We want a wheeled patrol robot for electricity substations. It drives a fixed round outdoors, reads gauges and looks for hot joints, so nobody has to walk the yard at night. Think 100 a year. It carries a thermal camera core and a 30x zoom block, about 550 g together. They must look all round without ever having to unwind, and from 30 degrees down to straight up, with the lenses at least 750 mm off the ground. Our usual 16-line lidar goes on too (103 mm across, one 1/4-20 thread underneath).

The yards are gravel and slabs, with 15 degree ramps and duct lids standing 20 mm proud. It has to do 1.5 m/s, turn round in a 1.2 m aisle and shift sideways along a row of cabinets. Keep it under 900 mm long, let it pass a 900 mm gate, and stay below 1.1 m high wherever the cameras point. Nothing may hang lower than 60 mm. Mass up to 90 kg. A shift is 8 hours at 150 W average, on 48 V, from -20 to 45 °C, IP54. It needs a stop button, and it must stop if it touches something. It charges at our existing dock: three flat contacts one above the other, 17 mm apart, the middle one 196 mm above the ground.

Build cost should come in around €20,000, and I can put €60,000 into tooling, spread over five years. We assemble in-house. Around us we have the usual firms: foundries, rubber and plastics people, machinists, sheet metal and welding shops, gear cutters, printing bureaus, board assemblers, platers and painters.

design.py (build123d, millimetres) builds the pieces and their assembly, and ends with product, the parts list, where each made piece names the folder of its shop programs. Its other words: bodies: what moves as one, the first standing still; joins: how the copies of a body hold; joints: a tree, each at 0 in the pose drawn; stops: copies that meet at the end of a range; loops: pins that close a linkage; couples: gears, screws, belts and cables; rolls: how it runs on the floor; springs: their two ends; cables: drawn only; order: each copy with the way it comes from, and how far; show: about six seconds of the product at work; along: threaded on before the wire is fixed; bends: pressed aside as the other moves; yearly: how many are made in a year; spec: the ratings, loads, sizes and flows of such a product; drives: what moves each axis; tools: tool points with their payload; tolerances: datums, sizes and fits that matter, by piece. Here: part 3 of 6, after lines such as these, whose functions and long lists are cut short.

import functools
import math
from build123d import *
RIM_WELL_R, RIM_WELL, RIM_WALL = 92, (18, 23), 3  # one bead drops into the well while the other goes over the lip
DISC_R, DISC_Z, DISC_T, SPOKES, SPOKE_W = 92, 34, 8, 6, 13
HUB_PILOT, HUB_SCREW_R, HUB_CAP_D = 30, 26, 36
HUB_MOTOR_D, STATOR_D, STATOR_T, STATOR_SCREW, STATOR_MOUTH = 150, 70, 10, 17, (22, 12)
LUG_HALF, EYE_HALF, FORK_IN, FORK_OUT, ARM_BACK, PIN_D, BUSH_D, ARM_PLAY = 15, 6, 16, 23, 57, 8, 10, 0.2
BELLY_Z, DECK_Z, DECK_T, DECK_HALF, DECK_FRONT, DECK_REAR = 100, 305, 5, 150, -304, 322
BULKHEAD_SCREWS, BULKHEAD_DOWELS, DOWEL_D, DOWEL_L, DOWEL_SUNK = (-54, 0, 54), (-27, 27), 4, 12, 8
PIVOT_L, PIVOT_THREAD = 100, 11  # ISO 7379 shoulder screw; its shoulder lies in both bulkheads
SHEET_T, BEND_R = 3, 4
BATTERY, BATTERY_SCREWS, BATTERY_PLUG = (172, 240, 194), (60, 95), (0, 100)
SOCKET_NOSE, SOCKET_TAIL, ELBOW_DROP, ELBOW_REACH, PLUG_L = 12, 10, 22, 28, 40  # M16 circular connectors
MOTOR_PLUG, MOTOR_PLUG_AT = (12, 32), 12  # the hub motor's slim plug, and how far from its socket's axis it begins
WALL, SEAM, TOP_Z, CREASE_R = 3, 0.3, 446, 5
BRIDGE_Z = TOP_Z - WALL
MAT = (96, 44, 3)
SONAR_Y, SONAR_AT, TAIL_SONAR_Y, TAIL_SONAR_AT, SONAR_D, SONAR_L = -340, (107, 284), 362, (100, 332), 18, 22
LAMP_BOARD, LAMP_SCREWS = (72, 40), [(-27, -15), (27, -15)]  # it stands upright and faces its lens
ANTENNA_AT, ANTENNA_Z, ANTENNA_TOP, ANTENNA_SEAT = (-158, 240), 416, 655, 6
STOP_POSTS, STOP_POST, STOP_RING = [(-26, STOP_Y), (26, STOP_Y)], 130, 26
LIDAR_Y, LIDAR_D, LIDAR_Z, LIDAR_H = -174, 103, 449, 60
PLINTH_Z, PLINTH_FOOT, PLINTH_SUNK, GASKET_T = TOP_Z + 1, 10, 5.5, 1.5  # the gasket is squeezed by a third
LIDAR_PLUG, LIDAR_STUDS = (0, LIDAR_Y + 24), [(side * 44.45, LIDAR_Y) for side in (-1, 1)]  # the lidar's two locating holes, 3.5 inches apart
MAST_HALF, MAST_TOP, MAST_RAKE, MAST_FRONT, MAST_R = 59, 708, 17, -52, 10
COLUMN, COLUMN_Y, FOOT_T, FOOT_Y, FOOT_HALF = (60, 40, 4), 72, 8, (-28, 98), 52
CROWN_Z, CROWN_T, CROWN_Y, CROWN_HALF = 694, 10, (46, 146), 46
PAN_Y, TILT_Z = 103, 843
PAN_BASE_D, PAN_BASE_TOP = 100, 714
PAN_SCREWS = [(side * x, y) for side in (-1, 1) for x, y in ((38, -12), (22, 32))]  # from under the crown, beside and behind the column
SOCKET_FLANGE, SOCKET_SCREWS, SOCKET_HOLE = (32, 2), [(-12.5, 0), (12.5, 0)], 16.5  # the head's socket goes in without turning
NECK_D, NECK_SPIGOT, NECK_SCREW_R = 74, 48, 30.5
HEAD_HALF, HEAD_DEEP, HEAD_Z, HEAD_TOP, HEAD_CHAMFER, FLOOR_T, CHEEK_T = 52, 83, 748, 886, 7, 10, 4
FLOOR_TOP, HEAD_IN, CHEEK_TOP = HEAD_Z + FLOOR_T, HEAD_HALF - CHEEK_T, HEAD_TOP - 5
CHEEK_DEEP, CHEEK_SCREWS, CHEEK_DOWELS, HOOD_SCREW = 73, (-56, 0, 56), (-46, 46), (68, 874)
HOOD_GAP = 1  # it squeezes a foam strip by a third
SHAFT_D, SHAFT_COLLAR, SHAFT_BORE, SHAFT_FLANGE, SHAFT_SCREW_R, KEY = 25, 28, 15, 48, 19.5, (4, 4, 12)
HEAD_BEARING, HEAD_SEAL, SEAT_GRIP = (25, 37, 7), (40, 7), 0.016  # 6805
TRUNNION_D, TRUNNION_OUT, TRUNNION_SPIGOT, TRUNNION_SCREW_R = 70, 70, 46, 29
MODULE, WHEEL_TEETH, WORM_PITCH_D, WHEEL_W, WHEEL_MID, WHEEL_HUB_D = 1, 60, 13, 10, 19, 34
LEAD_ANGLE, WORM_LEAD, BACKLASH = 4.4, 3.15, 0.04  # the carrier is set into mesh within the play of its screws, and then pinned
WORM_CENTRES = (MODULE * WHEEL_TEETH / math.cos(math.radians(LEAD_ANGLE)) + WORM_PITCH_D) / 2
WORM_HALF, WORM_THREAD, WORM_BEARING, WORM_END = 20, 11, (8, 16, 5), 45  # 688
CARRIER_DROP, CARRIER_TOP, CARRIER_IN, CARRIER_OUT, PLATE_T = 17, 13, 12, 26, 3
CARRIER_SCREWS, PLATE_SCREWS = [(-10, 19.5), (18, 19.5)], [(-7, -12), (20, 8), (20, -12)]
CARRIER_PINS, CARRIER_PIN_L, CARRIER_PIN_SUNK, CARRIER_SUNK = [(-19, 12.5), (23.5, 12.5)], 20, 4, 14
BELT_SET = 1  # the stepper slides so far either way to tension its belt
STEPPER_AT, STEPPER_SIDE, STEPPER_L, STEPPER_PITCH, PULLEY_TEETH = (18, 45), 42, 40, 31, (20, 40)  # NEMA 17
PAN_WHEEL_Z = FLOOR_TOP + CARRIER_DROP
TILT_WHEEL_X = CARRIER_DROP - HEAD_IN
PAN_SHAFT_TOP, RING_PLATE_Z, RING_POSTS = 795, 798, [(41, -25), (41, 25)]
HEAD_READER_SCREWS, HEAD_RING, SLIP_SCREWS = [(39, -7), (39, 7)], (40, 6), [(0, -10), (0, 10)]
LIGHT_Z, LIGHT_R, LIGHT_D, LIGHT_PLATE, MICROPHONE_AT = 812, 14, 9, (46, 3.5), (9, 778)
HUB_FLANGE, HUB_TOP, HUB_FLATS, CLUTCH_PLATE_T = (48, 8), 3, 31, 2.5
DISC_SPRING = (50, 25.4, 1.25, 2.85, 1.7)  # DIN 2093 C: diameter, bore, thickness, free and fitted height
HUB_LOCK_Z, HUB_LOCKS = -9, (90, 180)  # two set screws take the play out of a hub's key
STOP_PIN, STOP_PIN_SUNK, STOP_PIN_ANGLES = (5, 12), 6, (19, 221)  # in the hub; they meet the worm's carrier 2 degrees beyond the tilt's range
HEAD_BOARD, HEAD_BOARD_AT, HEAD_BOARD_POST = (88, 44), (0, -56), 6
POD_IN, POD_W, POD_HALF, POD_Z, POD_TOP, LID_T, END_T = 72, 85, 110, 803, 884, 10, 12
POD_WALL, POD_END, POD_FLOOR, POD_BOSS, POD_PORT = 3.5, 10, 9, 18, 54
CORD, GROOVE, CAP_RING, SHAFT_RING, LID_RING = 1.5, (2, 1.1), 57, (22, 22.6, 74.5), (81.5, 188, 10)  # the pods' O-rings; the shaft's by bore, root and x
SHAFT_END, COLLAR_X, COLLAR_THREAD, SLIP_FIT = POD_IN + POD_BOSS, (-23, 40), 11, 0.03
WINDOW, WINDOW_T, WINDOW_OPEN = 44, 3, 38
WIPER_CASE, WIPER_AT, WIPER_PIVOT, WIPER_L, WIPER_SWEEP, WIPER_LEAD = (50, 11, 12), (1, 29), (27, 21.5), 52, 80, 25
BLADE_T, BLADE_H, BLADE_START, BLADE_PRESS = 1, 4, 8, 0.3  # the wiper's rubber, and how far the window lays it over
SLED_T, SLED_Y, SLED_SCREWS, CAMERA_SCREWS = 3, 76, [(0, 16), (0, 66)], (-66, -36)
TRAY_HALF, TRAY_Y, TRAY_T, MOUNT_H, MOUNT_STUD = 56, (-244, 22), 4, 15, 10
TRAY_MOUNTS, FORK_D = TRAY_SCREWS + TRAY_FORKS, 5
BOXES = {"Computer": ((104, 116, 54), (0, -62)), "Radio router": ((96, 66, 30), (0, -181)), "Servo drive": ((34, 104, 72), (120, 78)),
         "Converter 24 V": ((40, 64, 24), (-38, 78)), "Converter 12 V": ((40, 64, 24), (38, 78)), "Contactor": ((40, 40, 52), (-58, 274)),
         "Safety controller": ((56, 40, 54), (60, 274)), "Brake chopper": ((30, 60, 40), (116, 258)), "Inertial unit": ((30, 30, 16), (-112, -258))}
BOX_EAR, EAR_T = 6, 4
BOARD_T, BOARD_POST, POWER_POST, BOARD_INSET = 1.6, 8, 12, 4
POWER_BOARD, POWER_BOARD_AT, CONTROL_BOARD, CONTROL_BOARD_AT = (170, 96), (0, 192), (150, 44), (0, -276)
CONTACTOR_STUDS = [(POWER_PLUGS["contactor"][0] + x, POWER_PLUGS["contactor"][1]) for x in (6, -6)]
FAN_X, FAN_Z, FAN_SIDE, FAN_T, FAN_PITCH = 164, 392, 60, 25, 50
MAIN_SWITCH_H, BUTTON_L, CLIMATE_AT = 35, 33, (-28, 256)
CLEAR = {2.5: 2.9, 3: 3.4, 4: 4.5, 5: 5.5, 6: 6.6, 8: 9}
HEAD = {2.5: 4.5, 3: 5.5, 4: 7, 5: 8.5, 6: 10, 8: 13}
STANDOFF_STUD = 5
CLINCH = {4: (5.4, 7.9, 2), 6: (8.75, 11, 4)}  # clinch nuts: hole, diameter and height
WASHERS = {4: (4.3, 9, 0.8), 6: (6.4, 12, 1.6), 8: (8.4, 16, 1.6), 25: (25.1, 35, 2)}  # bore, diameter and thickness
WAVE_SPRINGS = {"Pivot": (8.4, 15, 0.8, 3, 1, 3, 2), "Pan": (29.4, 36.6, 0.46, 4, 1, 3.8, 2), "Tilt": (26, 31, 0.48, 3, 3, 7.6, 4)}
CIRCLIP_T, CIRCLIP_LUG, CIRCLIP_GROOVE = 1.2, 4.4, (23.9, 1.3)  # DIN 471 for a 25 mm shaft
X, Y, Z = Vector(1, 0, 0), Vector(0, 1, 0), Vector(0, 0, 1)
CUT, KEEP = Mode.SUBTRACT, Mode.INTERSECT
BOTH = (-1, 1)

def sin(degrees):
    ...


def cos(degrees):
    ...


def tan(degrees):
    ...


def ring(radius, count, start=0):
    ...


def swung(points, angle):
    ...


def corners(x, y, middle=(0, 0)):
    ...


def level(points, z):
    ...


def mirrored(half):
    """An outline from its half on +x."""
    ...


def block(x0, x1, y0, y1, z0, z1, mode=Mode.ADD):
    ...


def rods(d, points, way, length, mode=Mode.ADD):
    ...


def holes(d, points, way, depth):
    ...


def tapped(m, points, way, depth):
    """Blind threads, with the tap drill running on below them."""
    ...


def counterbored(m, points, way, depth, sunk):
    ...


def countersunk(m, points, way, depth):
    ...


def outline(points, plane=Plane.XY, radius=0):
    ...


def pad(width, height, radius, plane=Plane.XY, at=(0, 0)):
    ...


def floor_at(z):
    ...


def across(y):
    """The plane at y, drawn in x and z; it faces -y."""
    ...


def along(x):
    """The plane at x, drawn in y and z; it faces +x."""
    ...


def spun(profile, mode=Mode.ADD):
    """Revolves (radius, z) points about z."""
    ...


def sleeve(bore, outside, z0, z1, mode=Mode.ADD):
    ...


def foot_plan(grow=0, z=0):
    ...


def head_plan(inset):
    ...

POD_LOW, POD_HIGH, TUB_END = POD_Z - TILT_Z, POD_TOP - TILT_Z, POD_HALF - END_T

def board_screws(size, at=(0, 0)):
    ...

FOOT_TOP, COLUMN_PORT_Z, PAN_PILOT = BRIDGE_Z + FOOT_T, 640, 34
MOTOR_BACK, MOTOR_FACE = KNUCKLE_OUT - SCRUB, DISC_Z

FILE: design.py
def make_hub_motor_stator():
    with BuildPart() as stator:
        spun([(0, MOTOR_BACK - 4), (HUB_PILOT / 2 - 0.5, MOTOR_BACK - 4), (HUB_PILOT / 2, MOTOR_BACK - 3.5), (HUB_PILOT / 2, MOTOR_BACK), (STATOR_D / 2, MOTOR_BACK), (STATOR_D / 2, MOTOR_BACK + STATOR_T),
              (17.5, MOTOR_BACK + STATOR_T), (17.5, MOTOR_BACK + STATOR_T + 7), (66, MOTOR_BACK + STATOR_T + 7), (66, MOTOR_FACE - 12), (10, MOTOR_FACE - 12), (10, MOTOR_FACE - 4), (0, MOTOR_FACE - 4)])
        holes(6, level(corners(STATOR_SCREW, STATOR_SCREW), MOTOR_BACK), Z, STATOR_T)
        holes(STATOR_MOUTH[0], [(0, 0, MOTOR_BACK + STATOR_MOUTH[1])], -Z, STATOR_MOUTH[1] + 4)  # its leads leave through the pilot
    return stator.part


def make_hub_motor_shell():
    back, r = MOTOR_BACK + STATOR_T + 1, HUB_MOTOR_D / 2
    with BuildPart() as shell:
        spun([(17.55, back), (r - 4, back), (r, back + 4), (r, MOTOR_FACE - 6), (r - 4, MOTOR_FACE - 2), (40, MOTOR_FACE - 2), (38, MOTOR_FACE), (HUB_PILOT / 2 - 0.02, MOTOR_FACE), (HUB_PILOT / 2 - 0.02, MOTOR_FACE + 4),
              (0, MOTOR_FACE + 4), (0, MOTOR_FACE - 3.9), (10.05, MOTOR_FACE - 3.9), (10.05, MOTOR_FACE - 11.5), (66.8, MOTOR_FACE - 11.5), (66.8, back + 5.9), (17.55, back + 5.9)])
        holes(5, level(ring(HUB_SCREW_R, SPOKES, 180 / SPOKES), MOTOR_FACE), -Z, 9.5)
    return shell.part


def make_valve():
    with BuildPart() as valve:
        rods(14, [(0, 0, -RIM_WALL)], -Z, 3)
        rods(2 * (RIM_WELL_R - RIM_WALL), [(-10, 0, -RIM_WELL_R)], X, 20, KEEP)  # its seal beds on the rim
        rods(8, [(0, 0, 5)], -Z, 19)
        rods(7.6, [(0, 0, -10)], X, 21)
    return valve.part


# ---------------------------------------------------------------- Head: the pan axis is at x = y = 0

CROWN_TOP = CROWN_Z + CROWN_T
HEAD_SOCKET_Z = CROWN_TOP - 4
LOWER_BEARING_Z, UPPER_BEARING_Z, PAN_SEAL_Z = 735, 749, 727.5
NECK_LAND_Z = UPPER_BEARING_Z - WAVE_SPRINGS["Pan"][-1]
SHAFT_SCREWS, NECK_SCREWS = ring(SHAFT_SCREW_R, 4), corners(NECK_SCREW_R * cos(30), NECK_SCREW_R * sin(30))
TRUNNION_SCREWS = ring(TRUNNION_SCREW_R, 4, 45)
WHEEL_TOP = PAN_WHEEL_Z + WHEEL_W / 2
KEY_AT, KEY_DEPTH = -8, 2.5  # from the wheel's teeth, along its axis
# A worm drive is laid out about its wheel: z is the wheel's axis, y points to the worm, x runs along the worm.
PAN_DRIVE = Plane((0, 0, PAN_WHEEL_Z), X, Z)
TILT_DRIVE = Plane((TILT_WHEEL_X, 0, TILT_Z), Z, X)
CARRIER_HOLES, CARRIER_PIN_HOLES = ([(x, WORM_CENTRES + y, -CARRIER_DROP) for x, y in points] for points in (CARRIER_SCREWS, CARRIER_PINS))
PLATE_X = -WORM_HALF - WORM_BEARING[2]
STEPPER_Y, STEPPER_Z = WORM_CENTRES + STEPPER_AT[0], STEPPER_AT[1]


def make_pan_base():
    r, low = PAN_BASE_D / 2, HEAD_SOCKET_Z
    with BuildPart() as base:
        spun([(SOCKET_HOLE / 2, low), (PAN_PILOT / 2 - 0.5, low), (PAN_PILOT / 2, low + 0.5), (PAN_PILOT / 2, CROWN_TOP), (r - 4, CROWN_TOP), (r - 4, MAST_TOP + 0.3), (r, MAST_TOP + 0.3),
              (r, PAN_BASE_TOP - 2), (r - 2, PAN_BASE_TOP), (12.5, PAN_BASE_TOP), (12, PAN_BASE_TOP - 0.5), (12, PAN_BASE_TOP - 4), (SOCKET_HOLE / 2, PAN_BASE_TOP - 4)])
        tapped(3, level(SOCKET_SCREWS, low), Z, 7)
        for m, points in ((6, PAN_SCREWS), (4, SHAFT_SCREWS)):
            holes(m, level(points, PAN_BASE_TOP), -Z, PAN_BASE_TOP - CROWN_TOP)
    return base.part


def key_seat(z, way):
    """In a shaft along z, on the side that way points to."""
    with BuildSketch(Plane(way * (SHAFT_D / 2 - KEY_DEPTH) + Z * z, Z, way)) as slot:
        SlotOverall(KEY[2], KEY[0])
    extrude(slot.sketch, KEY[1], mode=CUT)


def make_pan_shaft():
    r, bore, flange, thread = SHAFT_D / 2, SHAFT_BORE / 2, PAN_BASE_TOP + 7, WHEEL_TOP + 4
    with BuildPart() as shaft:
        spun([(bore, PAN_BASE_TOP - 3), (11.5, PAN_BASE_TOP - 3), (11.98, PAN_BASE_TOP - 2.5), (11.98, PAN_BASE_TOP), (SHAFT_FLANGE / 2, PAN_BASE_TOP), (SHAFT_FLANGE / 2, flange), (SHAFT_COLLAR / 2, flange),
              (SHAFT_COLLAR / 2, LOWER_BEARING_Z - 0.3), (SHAFT_COLLAR / 2 - 0.3, LOWER_BEARING_Z), (r, LOWER_BEARING_Z), (r, PAN_SHAFT_TOP - 1), (r - 1, PAN_SHAFT_TOP), (bore, PAN_SHAFT_TOP)])
        sleeve(SHAFT_D - 2.2, SHAFT_D + 1, thread - 3, thread, CUT)  # relief of the M25 x 1.5 thread
        holes(CLEAR[4], level(SHAFT_SCREWS, flange), -Z, 7)
        key_seat(PAN_WHEEL_Z + KEY_AT, -Y)
    return shaft.part


def make_neck():
    """The lower bearing is pressed in and locates the head; the upper one's outer ring floats on a wave spring."""
    loose = (HEAD_BEARING[1] + 0.02) / 2
    seat, seal, low, top, r = (HEAD_BEARING[1] - SEAT_GRIP) / 2, HEAD_SEAL[0] / 2, PAN_BASE_TOP + 2, FLOOR_TOP - 1, NECK_SPIGOT / 2 - 0.02
    with BuildPart() as neck:
        spun([(26, low), (NECK_D / 2 - 1, low), (NECK_D / 2, low + 1), (NECK_D / 2, HEAD_Z), (r, HEAD_Z), (r, top - 0.5), (r - 0.5, top), (loose + 0.5, top), (loose, top - 0.5), (loose, NECK_LAND_Z), (17, NECK_LAND_Z),
              (17, LOWER_BEARING_Z + HEAD_BEARING[2]), (seat, LOWER_BEARING_Z + HEAD_BEARING[2]), (seat, PAN_SEAL_Z + HEAD_SEAL[1]), (seal, PAN_SEAL_Z + HEAD_SEAL[1]), (seal, PAN_SEAL_Z), (seal + 0.5, PAN_SEAL_Z - 0.5), (26, PAN_SEAL_Z - 0.5)])
        tapped(4, level(NECK_SCREWS, HEAD_Z), -Z, 12)
    return neck.part


def make_bearing_spacer():
    """Between the inner rings, so that the shaft nut clamps solid metal and not the balls."""
    with BuildPart() as spacer:
        sleeve(SHAFT_D + 0.1, SHAFT_COLLAR + 0.5, LOWER_BEARING_Z + HEAD_BEARING[2], UPPER_BEARING_Z)
    return spacer.part


def floor_edge(x, ys):
    return [(x, y, HEAD_Z + FLOOR_T / 2) for y in ys]


def make_head_floor():
    with BuildPart() as plate:
        extrude(outline(head_plan(WALL + HOOD_GAP), floor_at(HEAD_Z)), FLOOR_T)
        holes(NECK_SPIGOT, [(0, 0, HEAD_Z)], Z, FLOOR_T)
        holes(CLEAR[4], level(NECK_SCREWS, HEAD_Z), Z, FLOOR_T)
        tapped(4, [PAN_DRIVE.from_local_coords(p) for p in CARRIER_HOLES], -Z, 6.5)
        holes(DOWEL_D, [PAN_DRIVE.from_local_coords(p) for p in CARRIER_PIN_HOLES], -Z, CARRIER_PIN_SUNK + 1)
        tapped(3, level(RING_POSTS + board_screws(HEAD_BOARD, HEAD_BOARD_AT), FLOOR_TOP), -Z, 7)
        for side in BOTH:
            tapped(4, floor_edge(side * HEAD_IN, CHEEK_SCREWS), -X * side, 10)
            holes(DOWEL_D, floor_edge(side * HEAD_IN, CHEEK_DOWELS), -X * side, DOWEL_SUNK + 1)
    return plate.part


def cheek(side):
    x = side * HEAD_HALF
    with BuildPart() as plate:
        block(side * HEAD_IN, x, -CHEEK_DEEP, CHEEK_DEEP, HEAD_Z, CHEEK_TOP)
        holes(TRUNNION_SPIGOT, [(x, 0, TILT_Z)], -X * side, CHEEK_T)
        holes(CLEAR[4], [(x, y, TILT_Z + z) for y, z in TRUNNION_SCREWS], -X * side, CHEEK_T)
        countersunk(4, floor_edge(x, CHEEK_SCREWS), -X * side, CHEEK_T)
        holes(DOWEL_D, floor_edge(x, CHEEK_DOWELS), -X * side, CHEEK_T)
        countersunk(3, [(x, end * HOOD_SCREW[0], HOOD_SCREW[1]) for end in BOTH], -X * side, CHEEK_T)
    return plate.part


TILT_READER_HOLES = [(HEAD_HALF, y, TILT_Z + z) for y, z in HEAD_READER_SCREWS]


def make_left_cheek():
    with BuildPart() as plate:
        add(cheek(1))
        holes(CLEAR[3], TILT_READER_HOLES, -X, CHEEK_T)
    return plate.part


def make_right_cheek():
    with BuildPart() as plate:
        add(cheek(-1))
        for d, points in ((4, CARRIER_HOLES), (DOWEL_D, CARRIER_PIN_HOLES)):
            holes(d, [TILT_DRIVE.from_local_coords(p) for p in points], -X, CHEEK_T)
    return plate.part


TILT_BEARING_X, TILT_SEAL_X = WHEEL_MID - TILT_WHEEL_X, TRUNNION_OUT - HEAD_SEAL[1] - 0.5


def make_trunnion():
    """z is the distance from the head's middle, along the tilt axis."""
    seat, seal, r, stop = (HEAD_BEARING[1] - SEAT_GRIP) / 2, HEAD_SEAL[0] / 2, TRUNNION_SPIGOT / 2 - 0.02, TILT_BEARING_X + HEAD_BEARING[2]
    with BuildPart() as housing:
        spun([(seat + 0.5, HEAD_IN + 0.5), (r - 0.5, HEAD_IN + 0.5), (r, HEAD_IN + 1), (r, HEAD_HALF), (TRUNNION_D / 2, HEAD_HALF), (TRUNNION_D / 2, TRUNNION_OUT - 1), (TRUNNION_D / 2 - 1, TRUNNION_OUT),
              (seal + 0.5, TRUNNION_OUT), (seal, TRUNNION_OUT - 0.5), (seal, TILT_SEAL_X), (17.3, TILT_SEAL_X), (17.3, stop), (seat, stop), (seat, HEAD_IN + 1)])
        tapped(4, level(TRUNNION_SCREWS, HEAD_HALF), Z, 10)
    return housing.part


FLAT_AT, FLAT_DEPTH, SHAFT_PORT, SHAFT_PORT_X = POD_IN + 11, 1.5, 14, 8
CIRCLIP_X = -TILT_BEARING_X - HEAD_BEARING[2] - CIRCLIP_T
COLLAR_RELIEF = (SHAFT_COLLAR - 2.2, [COLLAR_X[0] + COLLAR_THREAD + k for k in (0, 3)])  # of the M28 x 1.5 thread: root and ends


def make_tilt_shaft():
    """Along z, which is the robot's x; +x is up."""
    r, bore = SHAFT_D / 2, SHAFT_BORE / 2
    with BuildPart() as shaft:
        spun([(bore, -SHAFT_END), (r - 1, -SHAFT_END), (r, 1 - SHAFT_END), (r, COLLAR_X[0]), (SHAFT_COLLAR / 2 - 1, COLLAR_X[0]), (SHAFT_COLLAR / 2, COLLAR_X[0] + 1),
              (SHAFT_COLLAR / 2, COLLAR_X[1]), (r, COLLAR_X[1]), (r, SHAFT_END - 1), (r - 1, SHAFT_END), (bore, SHAFT_END)])
        sleeve(COLLAR_RELIEF[0], SHAFT_COLLAR + 1, *COLLAR_RELIEF[1], CUT)
        sleeve(CIRCLIP_GROOVE[0], SHAFT_COLLAR, CIRCLIP_X, CIRCLIP_X + CIRCLIP_GROOVE[1], CUT)
        for side in BOTH:
            block(r - FLAT_DEPTH, r, -r, r, side * FLAT_AT - 5, side * FLAT_AT + 5, CUT)
            sleeve(SHAFT_RING[1], SHAFT_COLLAR, *[side * SHAFT_RING[2] + k * GROOVE[0] / 2 for k in BOTH], CUT)
        holes(SHAFT_PORT, [(-SHAFT_COLLAR / 2, 0, SHAFT_PORT_X)], X, SHAFT_COLLAR / 2)
        key_seat(TILT_WHEEL_X + KEY_AT, X)
    return shaft.part


WHEEL_PITCH_R, CLUTCH_Z = WORM_CENTRES - WORM_PITCH_D / 2, WHEEL_W / 2 - DISC_SPRING[-1] - CLUTCH_PLATE_T


def make_worm_wheel():
    """A ring that rides on its hub. It is hobbed without a throat, and run in with its worm until the flanks bed"""
    pitch_r = WHEEL_PITCH_R
    base_r, twist = pitch_r * cos(20), math.degrees(WHEEL_W * tan(LEAD_ANGLE) / pitch_r)

    def flank_point(r, side, tooth):
        involute = lambda radius: math.degrees(math.tan(a := math.acos(base_r / radius)) - a)
        angle = 360 * tooth / WHEEL_TEETH - twist / 2 + side * (90 / WHEEL_TEETH + involute(pitch_r) - involute(r))
        return (r * cos(angle), r * sin(angle))

    radii = (pitch_r - 1.25 * MODULE, pitch_r, pitch_r + MODULE)
    with BuildSketch(floor_at(-WHEEL_W / 2)) as teeth:
        with BuildLine():
            for k in range(WHEEL_TEETH):
                rising, falling = ([flank_point(r, side, k) for r in radii] for side in BOTH)
                ThreePointArc(*rising)
                Line(rising[-1], falling[-1])
                ThreePointArc(*falling[::-1])
                Line(falling[0], flank_point(radii[0], -1, k + 1))
        make_face()
    with BuildPart() as wheel:
        add(Solid.extrude_linear_with_rotation(teeth.sketch.face(), (0, 0, 0), (0, 0, WHEEL_W), twist))
        r, pocket, half = WHEEL_HUB_D / 2, DISC_SPRING[0] / 2 + 0.5, WHEEL_W / 2
        spun([(0, -half), (r + 0.5, -half), (r, 0.5 - half), (r, CLUTCH_Z), (pocket, CLUTCH_Z), (pocket, half), (0, half)], CUT)
    return wheel.part


KEYWAY_R = SHAFT_D / 2 - KEY_DEPTH + KEY[1] + 0.3


def radial(angle):
    return Vector(cos(angle), sin(angle), 0)


def make_clutch_hub():
    bore, r, flange, face = (SHAFT_D + SLIP_FIT) / 2, (WHEEL_HUB_D - SLIP_FIT) / 2, HUB_FLANGE[0] / 2, -WHEEL_W / 2
    with BuildPart() as hub:
        spun([(bore + 0.5, -WHEEL_MID), (15, -WHEEL_MID), (r, 2 - WHEEL_MID), (r, face - HUB_FLANGE[1]), (flange, face - HUB_FLANGE[1]), (flange, face), (r, face),
              (r, HUB_TOP - 0.5), (r - 0.5, HUB_TOP), (bore + 0.5, HUB_TOP), (bore, HUB_TOP - 0.5), (bore, 0.5 - WHEEL_MID)])
        block(0, KEYWAY_R, -KEY[0] / 2 - 0.02, KEY[0] / 2 + 0.02, -WHEEL_MID, HUB_TOP, CUT)
        for side in BOTH:  # the flats that turn the clutch plate
            block(-r, r, side * HUB_FLATS / 2, side * flange, CLUTCH_Z - 0.5, HUB_TOP, CUT)
        for angle in HUB_LOCKS:
            holes(4, [(0, 0, HUB_LOCK_Z)], radial(angle), flange)
        for angle in STOP_PIN_ANGLES:
            holes(STOP_PIN[0], [radial(angle) * flange + Z * HUB_LOCK_Z], -radial(angle), STOP_PIN_SUNK + 1)
    return hub.part


def make_clutch_plate():
    with BuildSketch() as eye:
        Circle(WHEEL_HUB_D / 2 + 0.15)
        Rectangle(DISC_SPRING[0], HUB_FLATS + 0.3, mode=KEEP)
    with BuildPart() as plate:
        rods(DISC_SPRING[0], [(0, 0, 0)], Z, CLUTCH_PLATE_T)
        extrude(eye.sketch, CLUTCH_PLATE_T, mode=CUT)
    return plate.part


WORM_ROOT, WORM_TIP, WORM_NECK = WORM_PITCH_D / 2 - 1.25 * MODULE, WORM_PITCH_D / 2 + MODULE, 5.1
WORM_GROOVE = WORM_LEAD / 2 + BACKLASH - 2.5 * MODULE * tan(20)


WORM_JOURNAL = WORM_BEARING[0] + 0.006


def worm_blank(journal=WORM_JOURNAL):
    r, end = journal / 2, WORM_HALF + WORM_BEARING[2]
    return [(0, -WORM_END), (r - 0.5, -WORM_END), (r, 0.5 - WORM_END), (r, -WORM_HALF), (WORM_NECK, -WORM_HALF), (WORM_NECK, -WORM_THREAD - 1.5), (WORM_TIP, 1 - WORM_THREAD), (WORM_TIP, WORM_THREAD - 1),
            (WORM_NECK, WORM_THREAD + 1.5), (WORM_NECK, WORM_HALF), (r, WORM_HALF), (r, end - 0.5), (r - 0.5, end), (0, end)]


def make_worm():
    flare = 3 * tan(20)
    groove = outline([(WORM_ROOT, -WORM_GROOVE / 2), (WORM_ROOT + 3, -WORM_GROOVE / 2 - flare), (WORM_ROOT + 3, WORM_GROOVE / 2 + flare), (WORM_ROOT, WORM_GROOVE / 2)], Plane.XZ)
    turn = Solid.sweep(groove.face(), Wire([Edge.make_helix(WORM_LEAD, WORM_LEAD, WORM_PITCH_D / 2)]), is_frenet=True)
    with BuildPart() as worm:
        spun(worm_blank())
        for k in range(-5, 5):
            add(Pos(0, 0, k * WORM_LEAD) * turn, mode=CUT)
    return worm.part


def make_worm_carrier():
    y, bearing = WORM_CENTRES, WORM_BEARING[1] - SEAT_GRIP
    with BuildPart() as carrier:
        block(PLATE_X, 3 - PLATE_X, y - CARRIER_IN, y + CARRIER_OUT, -CARRIER_DROP, CARRIER_TOP)
        holes(bearing, [(PLATE_X, y, 0)], X, 0.1 - 2 * PLATE_X)
        holes(13, [(0, y, 0)], X, 30)
        extrude(pad(42, 13, 4.2, across(y - CARRIER_IN)), -9, mode=CUT)  # the wheel's way to the worm
        counterbored(4, [(x, v, CARRIER_TOP) for x, v, _ in CARRIER_HOLES], -Z, CARRIER_TOP + CARRIER_DROP, CARRIER_SUNK)
        holes(DOWEL_D, CARRIER_PIN_HOLES, Z, CARRIER_TOP + CARRIER_DROP)
        holes(DOWEL_D + 1, [(x, v, CARRIER_TOP) for x, v, _ in CARRIER_PIN_HOLES], -Z, CARRIER_SUNK)
        tapped(3, [(PLATE_X, y + v, z) for v, z in PLATE_SCREWS], X, 7)
    return carrier.part


STEPPER_SCREWS = corners(STEPPER_PITCH / 2, STEPPER_PITCH / 2, (STEPPER_Y, STEPPER_Z))


def make_motor_plate():
    y, half = WORM_CENTRES, STEPPER_SIDE / 2
    with BuildPart() as plate:
        extrude(outline([(y - CARRIER_IN, 0.5 - CARRIER_DROP), (y + CARRIER_OUT, 0.5 - CARRIER_DROP), (y + CARRIER_OUT, CARRIER_TOP), (STEPPER_Y + half, STEPPER_Z - half), (STEPPER_Y + half, STEPPER_Z + half),
                         (STEPPER_Y - half, STEPPER_Z + half), (STEPPER_Y - half, STEPPER_Z - half), (y - CARRIER_IN, CARRIER_TOP)], along(PLATE_X), 2), -PLATE_T)
        holes(13, [(PLATE_X, y, 0)], -X, PLATE_T)
        holes(CLEAR[3], [(PLATE_X, y + v, z) for v, z in PLATE_SCREWS], -X, PLATE_T)
        with BuildSketch(along(PLATE_X)):  # slots along the belt
            for d, points in ((22.4, [(STEPPER_Y, STEPPER_Z)]), (CLEAR[3], STEPPER_SCREWS)):
                with Locations(*points):
                    SlotCenterToCenter(2 * BELT_SET, d, rotation=math.degrees(math.atan2(*STEPPER_AT[::-1])))
        extrude(amount=-PLATE_T, mode=CUT)
    return plate.part


def make_ring_plate():
    with BuildPart() as plate:
        extrude(outline([(-13, -16), (18, -16), (34, -31), (46.5, -31), (46.5, 31), (34, 31), (18, 16), (-13, 16)], floor_at(RING_PLATE_Z), 4), PLATE_T)
        holes(13, [(0, 0, RING_PLATE_Z)], Z, PLATE_T)
        holes(3, level(SLIP_SCREWS, RING_PLATE_Z), Z, PLATE_T)
        holes(CLEAR[3], level(RING_POSTS + HEAD_READER_SCREWS, RING_PLATE_Z), Z, PLATE_T)
    return plate.part


SLED_Z = POD_LOW + POD_FLOOR


def make_sled():
    with BuildPart() as sled:
        extrude(pad(40, 2 * SLED_Y, 5, floor_at(SLED_Z)), SLED_T)
        holes(CLEAR[3], level(SLED_SCREWS, SLED_Z), Z, SLED_T)
        countersunk(3, [(0, y, SLED_Z) for y in CAMERA_SCREWS], Z, SLED_T)
    return sled.part


def make_stepper():
    with BuildPart() as motor:
        block(-STEPPER_SIDE / 2, STEPPER_SIDE / 2, -STEPPER_SIDE / 2, STEPPER_SIDE / 2, -STEPPER_L, 0)
        chamfer(motor.edges().filter_by(Axis.Z), 3)
        rods(22, [(0, 0, 0)], Z, 2)
        holes(5.1, [(0, 0, 2)], -Z, STEPPER_L - 2)
        holes(3, level(corners(STEPPER_PITCH / 2, STEPPER_PITCH / 2), 0), -Z, 4.5)
    return motor.part


def make_stepper_shaft():
    with BuildPart() as shaft:
        rods(5, [(0, 0, 4.1 - STEPPER_L)], Z, STEPPER_L - 4.1 + WORM_END + PLATE_X)
        block(2, 3, -3, 3, 4, 30, CUT)
    return shaft.part


PULLEY_L, PULLEY_HUB, BELT_Z, SET_SCREW_Z = 16, 7, 11.5, 3.5


def pulley_r(teeth):
    return teeth / math.pi - 0.25  # GT2


def pulley(teeth, bore, hub):
    r = pulley_r(teeth)
    with BuildPart() as wheel:
        spun([(bore / 2, 0), (hub / 2, 0), (hub / 2, PULLEY_HUB), (max(r + 1.5, hub / 2 + 0.1), PULLEY_HUB), (r + 1.5, PULLEY_HUB + 1), (r, PULLEY_HUB + 1), (r, PULLEY_L - 1), (r + 1.5, PULLEY_L - 1), (r + 1.5, PULLEY_L), (bore / 2, PULLEY_L)])
        holes(4, [(0, 0, SET_SCREW_Z)], X, hub)
    return wheel.part


def make_motor_pulley():
    return pulley(PULLEY_TEETH[0], 5.02, 14)


def make_worm_pulley():
    return pulley(PULLEY_TEETH[1], WORM_JOURNAL + 0.02, 18)


def make_belt():
    """Round the worm's pulley at the origin and the motor's on +x."""
    span, (small, large) = math.hypot(*STEPPER_AT), map(pulley_r, PULLEY_TEETH)
    lean = math.degrees(math.asin((large - small) / span))
    with BuildPart() as belt:
        for grow, mode in ((0.9, Mode.ADD), (0, CUT)):
            with BuildSketch():
                a, b = ((x + (r + grow) * sin(lean), (r + grow) * cos(lean)) for x, r in ((0, large), (span, small)))
                with BuildLine():
                    Line(a, b)
                    ThreePointArc(b, (span + small + grow, 0), (b[0], -b[1]))
                    Line((b[0], -b[1]), (a[0], -a[1]))
                    ThreePointArc((a[0], -a[1]), (-large - grow, 0), a)
                make_face()
            extrude(amount=3, both=True, mode=mode)
    return belt.part


def make_head_encoder_ring():
    with BuildPart() as disc:
        sleeve(SHAFT_D + SLIP_FIT, HEAD_RING[0], 0, HEAD_RING[1] - 2)
        sleeve(SHAFT_D + SLIP_FIT, 30, 0, HEAD_RING[1])
    return disc.part


def make_head_encoder_reader():
    with BuildPart() as reader:
        block(HEAD_RING[0] / 2 + 0.6, 44, -12, 12, -17, 0)
        holes(3, level(HEAD_READER_SCREWS, 0), -Z, 7)
    return reader.part


SLIP_Z = RING_PLATE_Z + PLATE_T


def make_slip_ring_body():
    with BuildPart() as body:
        spun([(0, SLIP_Z + 2), (14, SLIP_Z + 2), (14, SLIP_Z), (6.25, SLIP_Z), (6.25, SLIP_Z - 28), (2.55, SLIP_Z - 28), (2.55, SLIP_Z - 4), (0, SLIP_Z - 4)])
        holes(3.2, level(SLIP_SCREWS, SLIP_Z), Z, 2)
    return body.part


def make_slip_ring_rotor():
    with BuildPart() as rotor:
        rods(5, [(0, 0, SLIP_Z - 4.1)], -Z, 30)
        rods(SHAFT_BORE - 2.2, [(0, 0, SLIP_Z - 28.1)], -Z, 8)
    return rotor.part


def make_slip_ring_bush():
    """Rubber; it keeps the slip ring's rotor from turning in the pan shaft."""
    with BuildPart() as bush:
        sleeve(SHAFT_BORE - 2.6, SHAFT_BORE + 0.4, SLIP_Z - 36, SLIP_Z - 29)
    return bush.part


def make_shaft_nut(bore=SHAFT_D, outside=38):
    with BuildPart() as nut:
        sleeve(bore, outside, 0, 7)
        with PolarLocations(outside / 2, 4):
            Box(4, 5, 20, mode=CUT)
    return nut.part


def make_cable_clip():
    """The leads run along x."""
    with BuildPart() as clip:
        block(-5, 5, -5, 5, 0, 1)
        block(-3, 3, -3.5, 3, 1, 4)
        block(-3, 3, -2.5, 3, 1, 3, CUT)
        block(-3, 3, 2.2, 3, 2, 3)
    return clip.part


def make_key():
    with BuildPart() as key:
        with BuildSketch():
            SlotOverall(KEY[2] - 0.04, KEY[0] - 0.01)
        extrude(amount=KEY[1])
    return key.part


def camera_body(half, top):
    block(-half, half, -84, -14, SLED_Z + SLED_T, top)
    holes(3, [(0, y, SLED_Z + SLED_T) for y in CAMERA_SCREWS], Z, 6)


def make_thermal_camera():
    with BuildPart() as core:
        camera_body(21, -19)
        rods(40, [(0, -97, 0)], Y, 40)
        block(-21, 21, -58, -36, -21, 21)
        block(-6, 6, -36, -14, -6, 6)
        for y in (-32, -26, -20):  # stacked boards
            block(-20, 20, y, y + 1.6, -21, 20)
        holes(30, [(0, -97, 0)], Y, 2)
    return core.part


def make_zoom_camera():
    with BuildPart() as camera:
        camera_body(23, 26)
        rods(44, [(0, -97, 0)], Y, 14)
        holes(36, [(0, -97, 0)], Y, 2)
    return camera.part


def make_germanium_window():
    with BuildPart() as window:
        rods(37, [(0, 0, END_T - 5)], Z, 2)
    return window.part


def make_camera_window():
    with BuildPart() as window:
        extrude(pad(WINDOW, WINDOW, 4.5, floor_at(END_T)), -WINDOW_T)
    return window.part


def make_wiper_case():
    with BuildPart() as case:
        extrude(pad(*WIPER_CASE[:2], 3, floor_at(END_T), WIPER_AT), WIPER_CASE[2])
        holes(8, [(*WIPER_PIVOT, END_T)], Z, WIPER_CASE[2])
        rods(9, [(*WIPER_PIVOT, END_T)], Z, 3)
        holes(3.05, [(*WIPER_PIVOT, END_T + 0.5)], Z, 3)
    return case.part


def make_wiper_arm():
    x, y = WIPER_PIVOT
    with BuildPart() as arm:
        rods(3, [(x, y, END_T + 0.6)], Z, 3)
        rods(7, [(x, y, END_T + 3.1)], Z, 4)
        block(x - WIPER_L, x, y - 1.5, y + 1.5, END_T + BLADE_H, END_T + 6.5)
    return arm.part


def make_wiper_blade():
    x, y = WIPER_PIVOT
    with BuildPart() as blade:
        block(x - WIPER_L, x - BLADE_START, y - BLADE_T / 2, y + BLADE_T / 2, END_T - BLADE_PRESS, END_T + BLADE_H)
    return blade.part


def make_fill_light():
    with BuildPart() as light:
        rods(LIGHT_PLATE[0], [(0, 0, 0)], -Z, LIGHT_PLATE[1])
        rods(LIGHT_D - 0.4, level(ring(LIGHT_R, 4), 0), Z, WALL - 1)  # its lenses
    return light.part


# ---------------------------------------------------------------- Bought units on the body

def make_battery():
    width, length, height = BATTERY
    low = BELLY_Z + SHEET_T
    with BuildPart() as pack:
        extrude(pad(width, length, 8, floor_at(low)), height)
        chamfer(pack.faces().sort_by(Axis.Z)[0].edges(), 3)
        rods(24, [(*BATTERY_PLUG, low + height)], Z, 18)  # the gland of its leads
        holes(6, level(corners(*BATTERY_SCREWS), low), Z, 10)
    return pack.part

def boxed(name):
    """A cased unit on a foot with two ears, with its sockets on top."""
    (width, length, height), _ = BOXES[name]
    with BuildPart() as unit:
        extrude(pad(width, length, 2), height)
        extrude(pad(min(width - 4, 16), length + 4 * BOX_EAR - 1, 3), EAR_T)
        holes(CLEAR[4], [(0, end * (length / 2 + BOX_EAR), 0) for end in BOTH], Z, EAR_T)
        for x, y in SOCKETS[name]:
            block(x - 5, x + 5, y - 5, y + 5, height, height + SOCKET_H)
        if name in ("Computer", "Servo drive"):  # cooling fins
            for z in range(10, height - 6, 8):
                for side in BOTH:
                    block(side * width / 2, side * (width / 2 - 4), -length, length, z, z + 4, CUT)
    return unit.part


SOCKET_H = 5
SOCKETS = {"Computer": [(-30, -44), (0, -44), (30, -44), (0, 44)], "Radio router": [(-36, 20), (-18, 20), (0, 20), (18, 20), (36, 20), (-30, -20)],
           "Servo drive": [(0, 42), (0, 24), (0, -10), (0, -40), (0, 7)], "Converter 24 V": [(0, 20)], "Converter 12 V": [(0, 20)], "Contactor": [(-10, -10), (10, -10), (0, 12)],
           "Safety controller": [(x, y) for y in (-10, 10) for x in (-21, -7, 7, 21)], "Brake chopper": [(0, -18)], "Inertial unit": [(0, 0)]}


def bare_board(size):
    with BuildPart() as board:
        extrude(pad(*size, 2), BOARD_T)
        holes(3.2, level(board_screws(size), 0), Z, BOARD_T)
    return board.part


def make_power_board():
    with BuildPart() as board:
        add(bare_board(POWER_BOARD))
        holes(4.3, level(CONTACTOR_STUDS, 0), Z, BOARD_T)
    return board.part


def make_control_board():
    return bare_board(CONTROL_BOARD)


def make_head_board():
    return bare_board(HEAD_BOARD)


def make_lamp_board():
    with BuildPart() as board:
        extrude(pad(*LAMP_BOARD, 2), BOARD_T)
        holes(3.2, level(LAMP_SCREWS, 0), Z, BOARD_T)
    return board.part


def make_lidar_base():
    with BuildPart() as base:
        rods(LIDAR_D, [(0, 0, 0)], Z, 12)
        holes(6.35, [(0, 0, 0)], Z, 9)  # 1/4-20 UNC
        holes(4, [(x, 0, 0) for x, _ in LIDAR_STUDS], Z, 5)
    return base.part


def make_lidar_window():
    with BuildPart() as window:
        rods(LIDAR_D - 1, [(0, 0, 12)], Z, LIDAR_H - 24)
    return window.part


def make_lidar_cap():
    with BuildPart() as cap:
        rods(LIDAR_D, [(0, 0, LIDAR_H - 12)], Z, 12)
        fillet(cap.faces().sort_by(Axis.Z)[-1].edges(), 3)
    return cap.part


def make_lidar_screw():
    with BuildPart() as screw:
        rods(6.35, [(0, 0, 0)], -Z, 12.7)
        rods(9.5, [(0, 0, 0)], Z, 6.35)
        socket_in(6.35, 4.8)
    return screw.part


def make_sonar():
    with BuildPart() as sensor:
        spun([(0, -SONAR_L), (SONAR_D / 2 + 0.15, -SONAR_L), (SONAR_D / 2 + 0.15, 0), (11.5, 0), (11, 2), (7.5, 2), (7.5, 1.5), (0, 1.5)])
        rods(8, [(0, 0, -SONAR_L)], -Z, SOCKET_H)  # M8 socket
    return sensor.part


def make_climate_sensor():
    """A probe in the shade under the deck."""
    with BuildPart() as probe:
        spun([(0, -8), (6, -8), (6, 30), (6.5, 30), (6.5, 52), (5, 54), (0, 54)])
        with BuildSketch():
            RegularPolygon(7.5, 6, major_radius=False)
        extrude(amount=4)
    return probe.part


def make_antenna_base():
    with BuildPart() as base:
        spun([(0, -12), (4, -12), (4, 0), (6.5, 0), (6.5, 18), (5, 20), (5, 48), (3, 54), (0, 54)])
    return base.part


def make_antenna_whip():
    top = ANTENNA_TOP - ANTENNA_Z
    with BuildPart() as whip:
        spun([(0, 54), (3, 54), (2, top - 2), (1, top), (0, top)])
    return whip.part


def make_stop_button_body():
    with BuildPart() as body:
        spun([(0, -16), (11, -16), (11, 0), (19, 0), (19, 2), (14, 6), (7, 6), (7, 9), (0, 9)])
        sleeve(STOP_RING, STOP_RING + 2 * GROOVE[0], 0, GROOVE[1], CUT)
        block(-7.5, 7.5, -7.5, 7.5, -16, -42)  # contacts
    return body.part


def make_stop_button_head():
    with BuildPart() as head:
        spun([(0, 9), (14, 9), (14.5, 16), (12, 20), (0, 22)])
    return head.part


def make_panel_nut():
    with BuildPart() as nut:
        sleeve(22, 29, 0, 6)
    return nut.part


def make_button_nut():
    with BuildPart() as nut:
        with BuildSketch():
            RegularPolygon(9, 6, major_radius=False)
            Circle(8, mode=CUT)
        extrude(amount=3)
    return nut.part


def make_push_button():
    with BuildPart() as button:
        spun([(0, 7 - BUTTON_L), (7.5, 7 - BUTTON_L), (7.5, -15), (8, -15), (8, 0), (9, 0), (9, 1.5), (8.5, 2), (6, 2), (6, 1.6), (0, 1.6)])
        block(-4, 4, -1.4, 1.4, -BUTTON_L, 7 - BUTTON_L)  # its tabs
    return button.part


def make_charging_socket():
    with BuildPart() as socket:
        spun([(0, -20), (7, -20), (7, -12), (8, -12), (8, 0), (10.5, 0), (10.5, 2), (9, 2), (9, 3), (10, 3), (10, 13), (9, 14), (0, 14)])  # with its cap on
    return socket.part


RING_TERMINAL_HOLE = 4.3  # hole in the ring
RING_TERMINAL_B = 8  # ring's outer diameter
RING_TERMINAL_T = 0.75  # ring thickness
RING_TERMINAL_F = 7  # from the stud's axis to the sleeve
RING_TERMINAL_H = 10  # sleeve length
RING_TERMINAL_BARREL = 3.3  # barrel's outer diameter; its bore is BARREL - 2 T
RING_TERMINAL_BARRELL = 4.8  # barrel length
RING_TERMINAL_SLEEVE = 4.3  # sleeve diameter before crimping


def make_ring_terminal_terminal():
    with BuildPart() as terminal:
        with BuildSketch():
            Circle(RING_TERMINAL_B / 2)
            with Locations((RING_TERMINAL_F / 2 - 0.1, 0)):
                Rectangle(RING_TERMINAL_F - 0.2, 0.85 * RING_TERMINAL_BARREL)  # the neck, which runs into the barrel
            Circle(RING_TERMINAL_HOLE / 2, mode=Mode.SUBTRACT)
        extrude(amount=RING_TERMINAL_T)
        with BuildSketch(Plane.YZ.offset(RING_TERMINAL_F - 0.8)):
            with Locations((0, RING_TERMINAL_BARREL / 2)):
                Circle(RING_TERMINAL_BARREL / 2)
                Circle(RING_TERMINAL_BARREL / 2 - RING_TERMINAL_T, mode=Mode.SUBTRACT)
        extrude(amount=RING_TERMINAL_BARRELL)
    return terminal.part


def make_ring_terminal_sleeve():
    with BuildPart() as sleeve:
        with BuildSketch(Plane.YZ.offset(RING_TERMINAL_F)):
            with Locations((0, RING_TERMINAL_BARREL / 2)):
                Circle(RING_TERMINAL_SLEEVE / 2)
                Circle(RING_TERMINAL_BARREL / 2 + 0.03, mode=Mode.SUBTRACT)
        extrude(amount=RING_TERMINAL_H)
        fillet(sleeve.edges().filter_by(GeomType.CIRCLE).group_by(Axis.X)[-1].sort_by(SortBy.RADIUS)[-1], 0.2)
    return sleeve.part


def make_main_switch():
    with BuildPart() as switch:
        extrude(pad(40, 40, 4), MAIN_SWITCH_H)
        rods(22, [(0, 0, 0)], -Z, 13)
        rods(8, [(0, 0, 0)], -Z, 24)
        block(3, 4, -4, 4, -13, -24, CUT)
    return switch.part


KNOB_SCREW_Z = -18


def make_switch_knob():
    with BuildPart() as knob:
        spun([(0, -26), (13, -26), (16, -22), (16, -14), (0, -14)])
        extrude(pad(32, 7, 3, floor_at(-24)), -12)
        holes(8.05, [(0, 0, -14)], -Z, 10)
        holes(4, [(0, 0, KNOB_SCREW_Z)], X, 16)
    return knob.part


def make_fan():
    with BuildPart() as fan:
        extrude(pad(FAN_SIDE, FAN_SIDE, 4), FAN_T)
        sleeve(26, FAN_SIDE - 3, 0, FAN_T, CUT)
        with Locations((0, 0, 1)), PolarLocations(0, 2):
            Box(FAN_SIDE - 1, 3, 2)
        with Locations((0, 0, FAN_T / 2)), PolarLocations(19.5, 7):
            Box(15, 18, 1, rotation=(50, 0, 0))
        holes(4.3, level(corners(FAN_PITCH / 2, FAN_PITCH / 2), 0), Z, FAN_T)
    return fan.part


def make_filter_mat():
    with BuildPart() as mat:
        extrude(pad(*MAT[:2], 3), MAT[2])
    return mat.part


def make_speaker():
    with BuildPart() as speaker:
        spun([(0, 2), (12, 0.5), (12, 0), (14, 0), (14, 2.5), (8, 3.5), (8, 5), (0, 5)])
    return speaker.part


def make_microphone():
    with BuildPart() as capsule:
        rods(6, [(0, 0, 0)], Z, 2.7)
    return capsule.part


def make_rubber_mount():
    with BuildPart() as mount:
        rods(15, [(0, 0, 0)], Z, MOUNT_H)
        rods(4, [(0, 0, 0)], -Z, MOUNT_STUD)
        holes(4, [(0, 0, MOUNT_H)], -Z, 5)
    return mount.part


# Seals are drawn as they are before they are squeezed.

def make_o_ring(bore, cord=CORD):
    with BuildPart() as seal:
        Torus((bore + cord) / 2, cord / 2)
    return seal.part


def make_lid_seal():
    with BuildPart() as seal:
        with BuildSketch(Plane.XZ) as cord, Locations((LID_RING[0] / 2, 0)):
            Circle(CORD / 2)
        sweep(cord.sketch, pad(*LID_RING).face().outer_wire())
    return seal.part


def make_cheek_seal():
    with BuildPart() as strip:
        block(HEAD_IN, HEAD_HALF, -CHEEK_DEEP - GASKET_T, CHEEK_DEEP + GASKET_T, HEAD_Z, CHEEK_TOP + GASKET_T)
        block(HEAD_IN, HEAD_HALF, -CHEEK_DEEP, CHEEK_DEEP, HEAD_Z, CHEEK_TOP, CUT)
    return strip.part


def make_floor_seal():
    with BuildPart() as strip:
        for grow, mode in ((GASKET_T, Mode.ADD), (0, CUT)):
            extrude(outline(head_plan(WALL + HOOD_GAP - grow), floor_at(HEAD_Z)), 6, mode=mode)
        block(-HEAD_IN, HEAD_IN, 0, HEAD_DEEP, HEAD_Z, FLOOR_TOP, KEEP)
    return strip.part


def make_foot_seal():
    with BuildPart() as strip:
        extrude(foot_plan(3, BRIDGE_Z), WALL)
        extrude(foot_plan(0, BRIDGE_Z), WALL, mode=CUT)
    return strip.part


def make_battery_seal():
    with BuildPart() as seal:
        sleeve(32, 52, 0, 12)
    return seal.part


def make_antenna_sleeve():
    with BuildPart() as seal:
        sleeve(12.6, 16.4, 0, 16)
    return seal.part


# ---------------------------------------------------------------- Standard parts

def socket_in(top, flats):
    with BuildSketch(floor_at(top)) as hexagon:
        RegularPolygon(flats / 2, 6, major_radius=False)
    extrude(hexagon.sketch, -0.55 * flats, mode=CUT)


def make_screw(standard, m, length):
    r, key = m / 2, {3: 2.5, 4: 3, 5: 4, 6: 5}.get(m, 2)
    tip = [(0, -length), (r - 0.12 * m, -length), (r, 0.12 * m - length)]
    head = {"ISO4762": [(r, 0), (HEAD.get(m, 0) / 2, 0), (HEAD.get(m, 0) / 2, 0.9 * m), (HEAD.get(m, 0) / 2 - 0.08 * m, m), (0, m)],
            "ISO7380": [(r, 0), (0.95 * m, 0), (0.95 * m, 0.1 * m), (0.75 * m, 0.36 * m), (0.42 * m, 0.55 * m), (0, 0.55 * m)],
            "ISO10642": [(r, -0.62 * m), (1.12 * m, 0), (0, 0)], "ISO4026": [(r, 0), (0, 0)]}[standard]
    with BuildPart() as screw:
        spun(tip + head)
        socket_in(head[-1][1], key if standard == "ISO4762" else 0.5 * m if standard == "ISO4026" else 0.8 * key)
    return screw.part


def make_pivot_screw():
    tip = -PIVOT_L - PIVOT_THREAD
    with BuildPart() as screw:
        spun([(0, tip), (2.3, tip), (3, tip + 0.7), (3, -PIVOT_L), (PIN_D / 2 - 0.3, -PIVOT_L), (PIN_D / 2 - 0.015, 0.3 - PIVOT_L),
              (PIN_D / 2 - 0.015, 0), (6.5, 0), (6.5, 5), (6, 5.5), (0, 5.5)])
        socket_in(5.5, 4)
    return screw.part


def make_dowel(length, d=PIN_D):
    with BuildPart() as pin:
        rods(d, [(0, 0, 0)], Z, length)
        chamfer(pin.edges().filter_by(GeomType.CIRCLE), 0.075 * d)
    return pin.part


def make_bush():
    with BuildPart() as bush:
        spun([(4.025, -4.5), (4.6, -4.5), (5, -3.7), (5, 0), (7.5, 0), (7.5, 0.95), (4.025, 0.95)])
    return bush.part


def race_d(size):
    return size[0] + 0.32 * (size[1] - size[0])


def make_inner_ring(size):
    with BuildPart() as race:
        sleeve(size[0], race_d(size), 0, size[2])
    return race.part


def make_outer_ring(size):
    bore, outside, width = size
    shield, inner = (outside - 0.3 * (outside - bore)) / 2, race_d(size) / 2 + 0.03
    with BuildPart() as race:
        spun([(inner, 0.3), (shield, 0.3), (shield, 0), (outside / 2, 0), (outside / 2, width), (shield, width), (shield, width - 0.3), (inner, width - 0.3)])
    return race.part


def make_seal(shaft, size=HEAD_SEAL):
    r, (outside, width) = shaft / 2, size
    with BuildPart() as seal:
        spun([(r + 1.5, 0), (outside / 2, 0), (outside / 2, width), (outside / 2 - 1.5, width), (outside / 2 - 1.5, 1.5), (r + 0.4 * width, 1.5),
              (r + 0.35 * width, width - 1), (r + 0.8, width - 1), (r, width - 2), (r, width - 2.6)])
    return seal.part


def make_gland():
    with BuildPart() as gland:
        spun([(3.5, -8), (6, -8), (6, 5.5), (8.3, 5.5), (8.3, 16), (6, 22), (3.5, 22)])
        with BuildSketch():
            RegularPolygon(7.5, 6, major_radius=False)
            Circle(3.5, mode=CUT)
        extrude(amount=3.5)
    return gland.part


def socket_body(key):
    """The key's angle tells the sockets apart."""
    rods(16, [(0, 0, 0)], -Z, SOCKET_TAIL)
    rods(14, [(0, 0, 0)], Z, SOCKET_NOSE)
    holes(11, [(0, 0, SOCKET_NOSE)], -Z, 7)
    rods(2, level(swung([(5.5, 0)], key), SOCKET_NOSE), -Z, 7)


def make_steering_socket():
    """Screwed in up to its hexagon."""
    with BuildPart() as socket:
        with BuildSketch():
            RegularPolygon(9.5, 6, major_radius=False)
        extrude(amount=3)
        socket_body(90)
    return socket.part


def make_head_socket():
    with BuildPart() as socket:
        rods(SOCKET_FLANGE[0], [(0, 0, 0)], Z, SOCKET_FLANGE[1])
        holes(CLEAR[3], level(SOCKET_SCREWS, 0), Z, SOCKET_FLANGE[1])
        socket_body(180)
    return socket.part


def make_plug(elbow):
    """As it sits on its socket."""
    with BuildPart() as body:
        sleeve(14, 19, 4, SOCKET_NOSE + 3)  # coupling nut
        rods(16, [(0, 0, SOCKET_NOSE)], Z, (ELBOW_DROP + 7 if elbow else PLUG_L) - SOCKET_NOSE)
        rods(8.5, [(0, 0, SOCKET_NOSE)], -Z, 6)
        if elbow:
            rods(12, [(0, 0, ELBOW_DROP)], X, ELBOW_REACH)
    return body.part


def make_wheel_socket():
    """Its angled head swivels, and points along -x."""
    nose = (-MOTOR_PLUG_AT - 8, 0, ELBOW_DROP)
    with BuildPart() as socket:
        rods(16, [(0, 0, -SOCKET_TAIL)], Z, SOCKET_TAIL + ELBOW_DROP + 7)
        with BuildSketch():
            RegularPolygon(9.5, 6, major_radius=False)
        extrude(amount=3)
        rods(10, [nose], X, -nose[0])
        holes(8, [nose], X, 7)
    return socket.part


def make_wheel_plug():
    """As it sits on its socket."""
    (d, length), mouth = MOTOR_PLUG, Vector(-MOTOR_PLUG_AT, 0, ELBOW_DROP)
    with BuildPart() as body:
        rods(d, [mouth], -X, length)
        holes(10, [mouth], -X, 8)  # coupling nut
        rods(7.8, [mouth - X * 8], X, 6)
    return body.part


def make_standoff(length, m=3):
    with BuildPart() as post:
        with BuildSketch():
            RegularPolygon(HEAD[m] / 2, 6, major_radius=False)
        extrude(amount=length)
        rods(m, [(0, 0, 0)], -Z, STANDOFF_STUD)
        holes(m, [(0, 0, length)], -Z, min(length - 1, 2 * m + 1))
    return post.part


def make_clinch_nut(m):
    hole, outside, height = CLINCH[m]
    with BuildPart() as nut:
        sleeve(m, hole, -0.9, 0)
        sleeve(m, outside, 0, height)
    return nut.part


def make_tray_screw():
    head = TRAY_T + 0.2
    with BuildPart() as screw:
        spun([(0, -4), (1.6, -4), (2, -3.6), (2, 0), (FORK_D / 2, 0), (FORK_D / 2, head), (4.5, head), (4.5, head + 3.5), (4, head + 4), (0, head + 4)])
        socket_in(head + 4, 2.5)
    return screw.part


def make_insert(m=3, length=4):
    with BuildPart() as insert:
        sleeve(m, m + 1, -length, 0)
    return insert.part


def make_wave_spring(name):
    """Drawn a little higher than it sits."""
    bore, outside, strip, waves, turns, _, fitted = WAVE_SPRINGS[name]
    step = (fitted + 0.2) / turns
    wave = (step + 0.1 - strip) / 2
    with BuildPart() as spring:
        for turn in range(turns):
            heights = [turn * step + wave * (1 + cos(180 * turn + 45 * k)) for k in range(8 * waves)]
            edges = [Edge.make_spline([Vector(*p, z) for p, z in zip(ring(r, 8 * waves), heights)], periodic=True) for r in (bore / 2 - 1 - turn, outside / 2 + 1 + turn)]
            extrude(Face.make_surface_from_curves(*edges), strip, dir=Z)
        sleeve(bore, outside, -1, fitted + 1, KEEP)
    return spring.part


def make_disc_spring():
    """As it sits."""
    outside, bore, thickness, _, fitted = DISC_SPRING
    with BuildPart() as spring:
        spun([(outside / 2, 0), (outside / 2, thickness), (bore / 2, fitted), (bore / 2, fitted - thickness)])
    return spring.part


def make_washer(m):
    bore, outside, thickness = WASHERS[m]
    with BuildPart() as washer:
        sleeve(bore, outside, 0, thickness)
    return washer.part


def make_grommet():
    with BuildPart() as grommet:
        spun([(3, 2), (7, 2), (7, 0), (5.15, 0), (5.15, -FOOT_T - SHEET_T), (3, -FOOT_T - SHEET_T)])
    return grommet.part


def make_panel_grommet(hole, bore, wall):
    with BuildPart() as grommet:
        sleeve(bore, hole + 5, -wall - 2, 2)
        sleeve(hole, hole + 6, -wall, 0, CUT)
    return grommet.part


def make_lock_nut():
    with BuildPart() as nut:
        with BuildSketch():
            RegularPolygon(5, 6, major_radius=False)
        extrude(amount=5.2)
        spun([(0, 5.2), (4.7, 5.2), (4, 7), (0, 7)])  # the collar round its nylon ring
        holes(6, [(0, 0, 0)], Z, 7)
    return nut.part


def make_circlip():
    root = CIRCLIP_GROOVE[0] / 2
    with BuildPart() as clip:
        with BuildSketch():
            with Locations((0, 0.6)):
                Circle(root + 2.4)
            Rectangle(12.2, root + CIRCLIP_LUG + 1, align=(Align.CENTER, Align.MAX))  # its lugs
            Circle(root + CIRCLIP_LUG, mode=KEEP)
            Circle(root, mode=CUT)
            Rectangle(4.2, 2 * root, align=(Align.CENTER, Align.MAX), mode=CUT)
            with Locations(*mirrored([(4.1, -13.7)])):
                Circle(1, mode=CUT)
        extrude(amount=CIRCLIP_T)
    return clip.part


def make_thin_nut():
    with BuildPart() as nut:
        with BuildSketch():
            RegularPolygon(6.5, 6, major_radius=False)
            Circle(4, mode=CUT)
        extrude(amount=4)
    return nut.part


# ---------------------------------------------------------------- Layout and order of assembly

HERE = Location()
PLACES, BODIES, JOINS, GROUPS = {}, {"chassis": []}, [], {}
JOINTS, STOPS, LOOPS, COUPLES, SPRINGS, BENDS, DRIVES, WHEELS = [], [], [], [], [], [], [], []
SCREW_KINDS = {"Cap screw": "ISO4762", "Button screw": "ISO7380", "Countersunk screw": "ISO10642", "Set screw": "ISO4026"}
SCREWS = {}


def facing(point, way, x=None):
    """The place at point whose z axis points that way."""
    return Location(Plane(point, x_dir=x, z_dir=way))


def listed(vector):
    return [round(v, 4) + 0.0 for v in Vector(vector)]


class Bench:
    """One sub-assembly: it places pieces in its own frame, and notes the steps that put them in."""

    def __init__(self, frame=HERE, body="chassis"):
        self.frame, self.body, self.steps = frame, body, []

    def aside(self, place=HERE, body=None):
        return Bench(self.frame * place, body or self.body)

    def at(self, *point):
        return listed((self.frame * Pos(*point)).position)

    def way(self, vector):
        return listed((self.frame * Pos(vector)).position - self.frame.position)

    def place(self, piece, place=HERE, body=None):
        PLACES.setdefault(piece, []).append(self.frame * place)
        name = f"{piece}-{len(PLACES[piece])}"
        BODIES.setdefault(body or self.body, []).append(name)
        return name

    def step(self, names, way=None, travel=60):
        move = {} if way is None else {"in_place": way} if isinstance(way, str) else {"path": [self.way(v) for v in way]} if isinstance(way, list) else {"from": self.way(way), "travel": travel}
        self.steps.append({"put": names, **move})

    def fit(self, piece, places=HERE, way=None, travel=60, join=None, body=None):
        """Puts in one copy, or several at once; join is (the copy that holds them, how)."""
        names = [self.place(piece, place, body) for place in (places if isinstance(places, list) else [places])]
        JOINS.extend([name, *join] for name in names if join)
        self.step(names, way, travel)
        return names[0]

    def unit(self, parts, place=HERE, way=None, travel=60):
        """Puts in a bought unit; parts maps its pieces to their bodies."""
        names = [self.place(piece, place, body) for piece, body in parts.items()]
        self.step(names, way, travel)
        return names

    def screws(self, kind, m, length, points, way, body=None, beside=None):
        """Their heads face that way; beside is where they come from, if that way is short."""
        name = f"{kind} M{m}x{length}, lock patch"
        SCREWS[name] = (SCREW_KINDS[kind], m, length)
        return self.fit(name, [facing(p, way) for p in points], [way * (length + 4), beside] if beside else way, length + 20, body=body)

    def take(self, name, bench, way, travel=100):
        """Puts in what was built aside."""
        GROUPS[name] = GROUPS.get(name, 0) + 1
        self.steps.append({"group": f"{name} {GROUPS[name]}", "steps": bench.steps})
        self.step([f"@{name} {GROUPS[name]}"], way, travel)

    def joint(self, name, on, moves, point, axis, kind="hinge", **more):
        JOINTS.append({"name": name, "type": kind, "on": on, "moves": moves, "at": self.at(*point), "axis": self.way(axis), **more})

    def bearing(self, size, place, housing, turning, way, travel=40):
        """Presses it into the housing, and gives its inner ring."""
        inner, outer = self.unit({f"Bearing {size} inner ring": turning, f"Bearing {size} outer ring": None}, place, way, travel)
        JOINS.append([outer, housing, "press"])
        return inner

    def board(self, piece, size, middle, z, post):
        points = board_screws(size, middle)
        self.fit(f"Standoff {post}", [Pos(*p) for p in level(points, z)], Z)
        self.fit(piece, Pos(*middle, z + post), Z)
        self.screws("Cap screw", 3, 6, level(points, z + post + BOARD_T), Z)
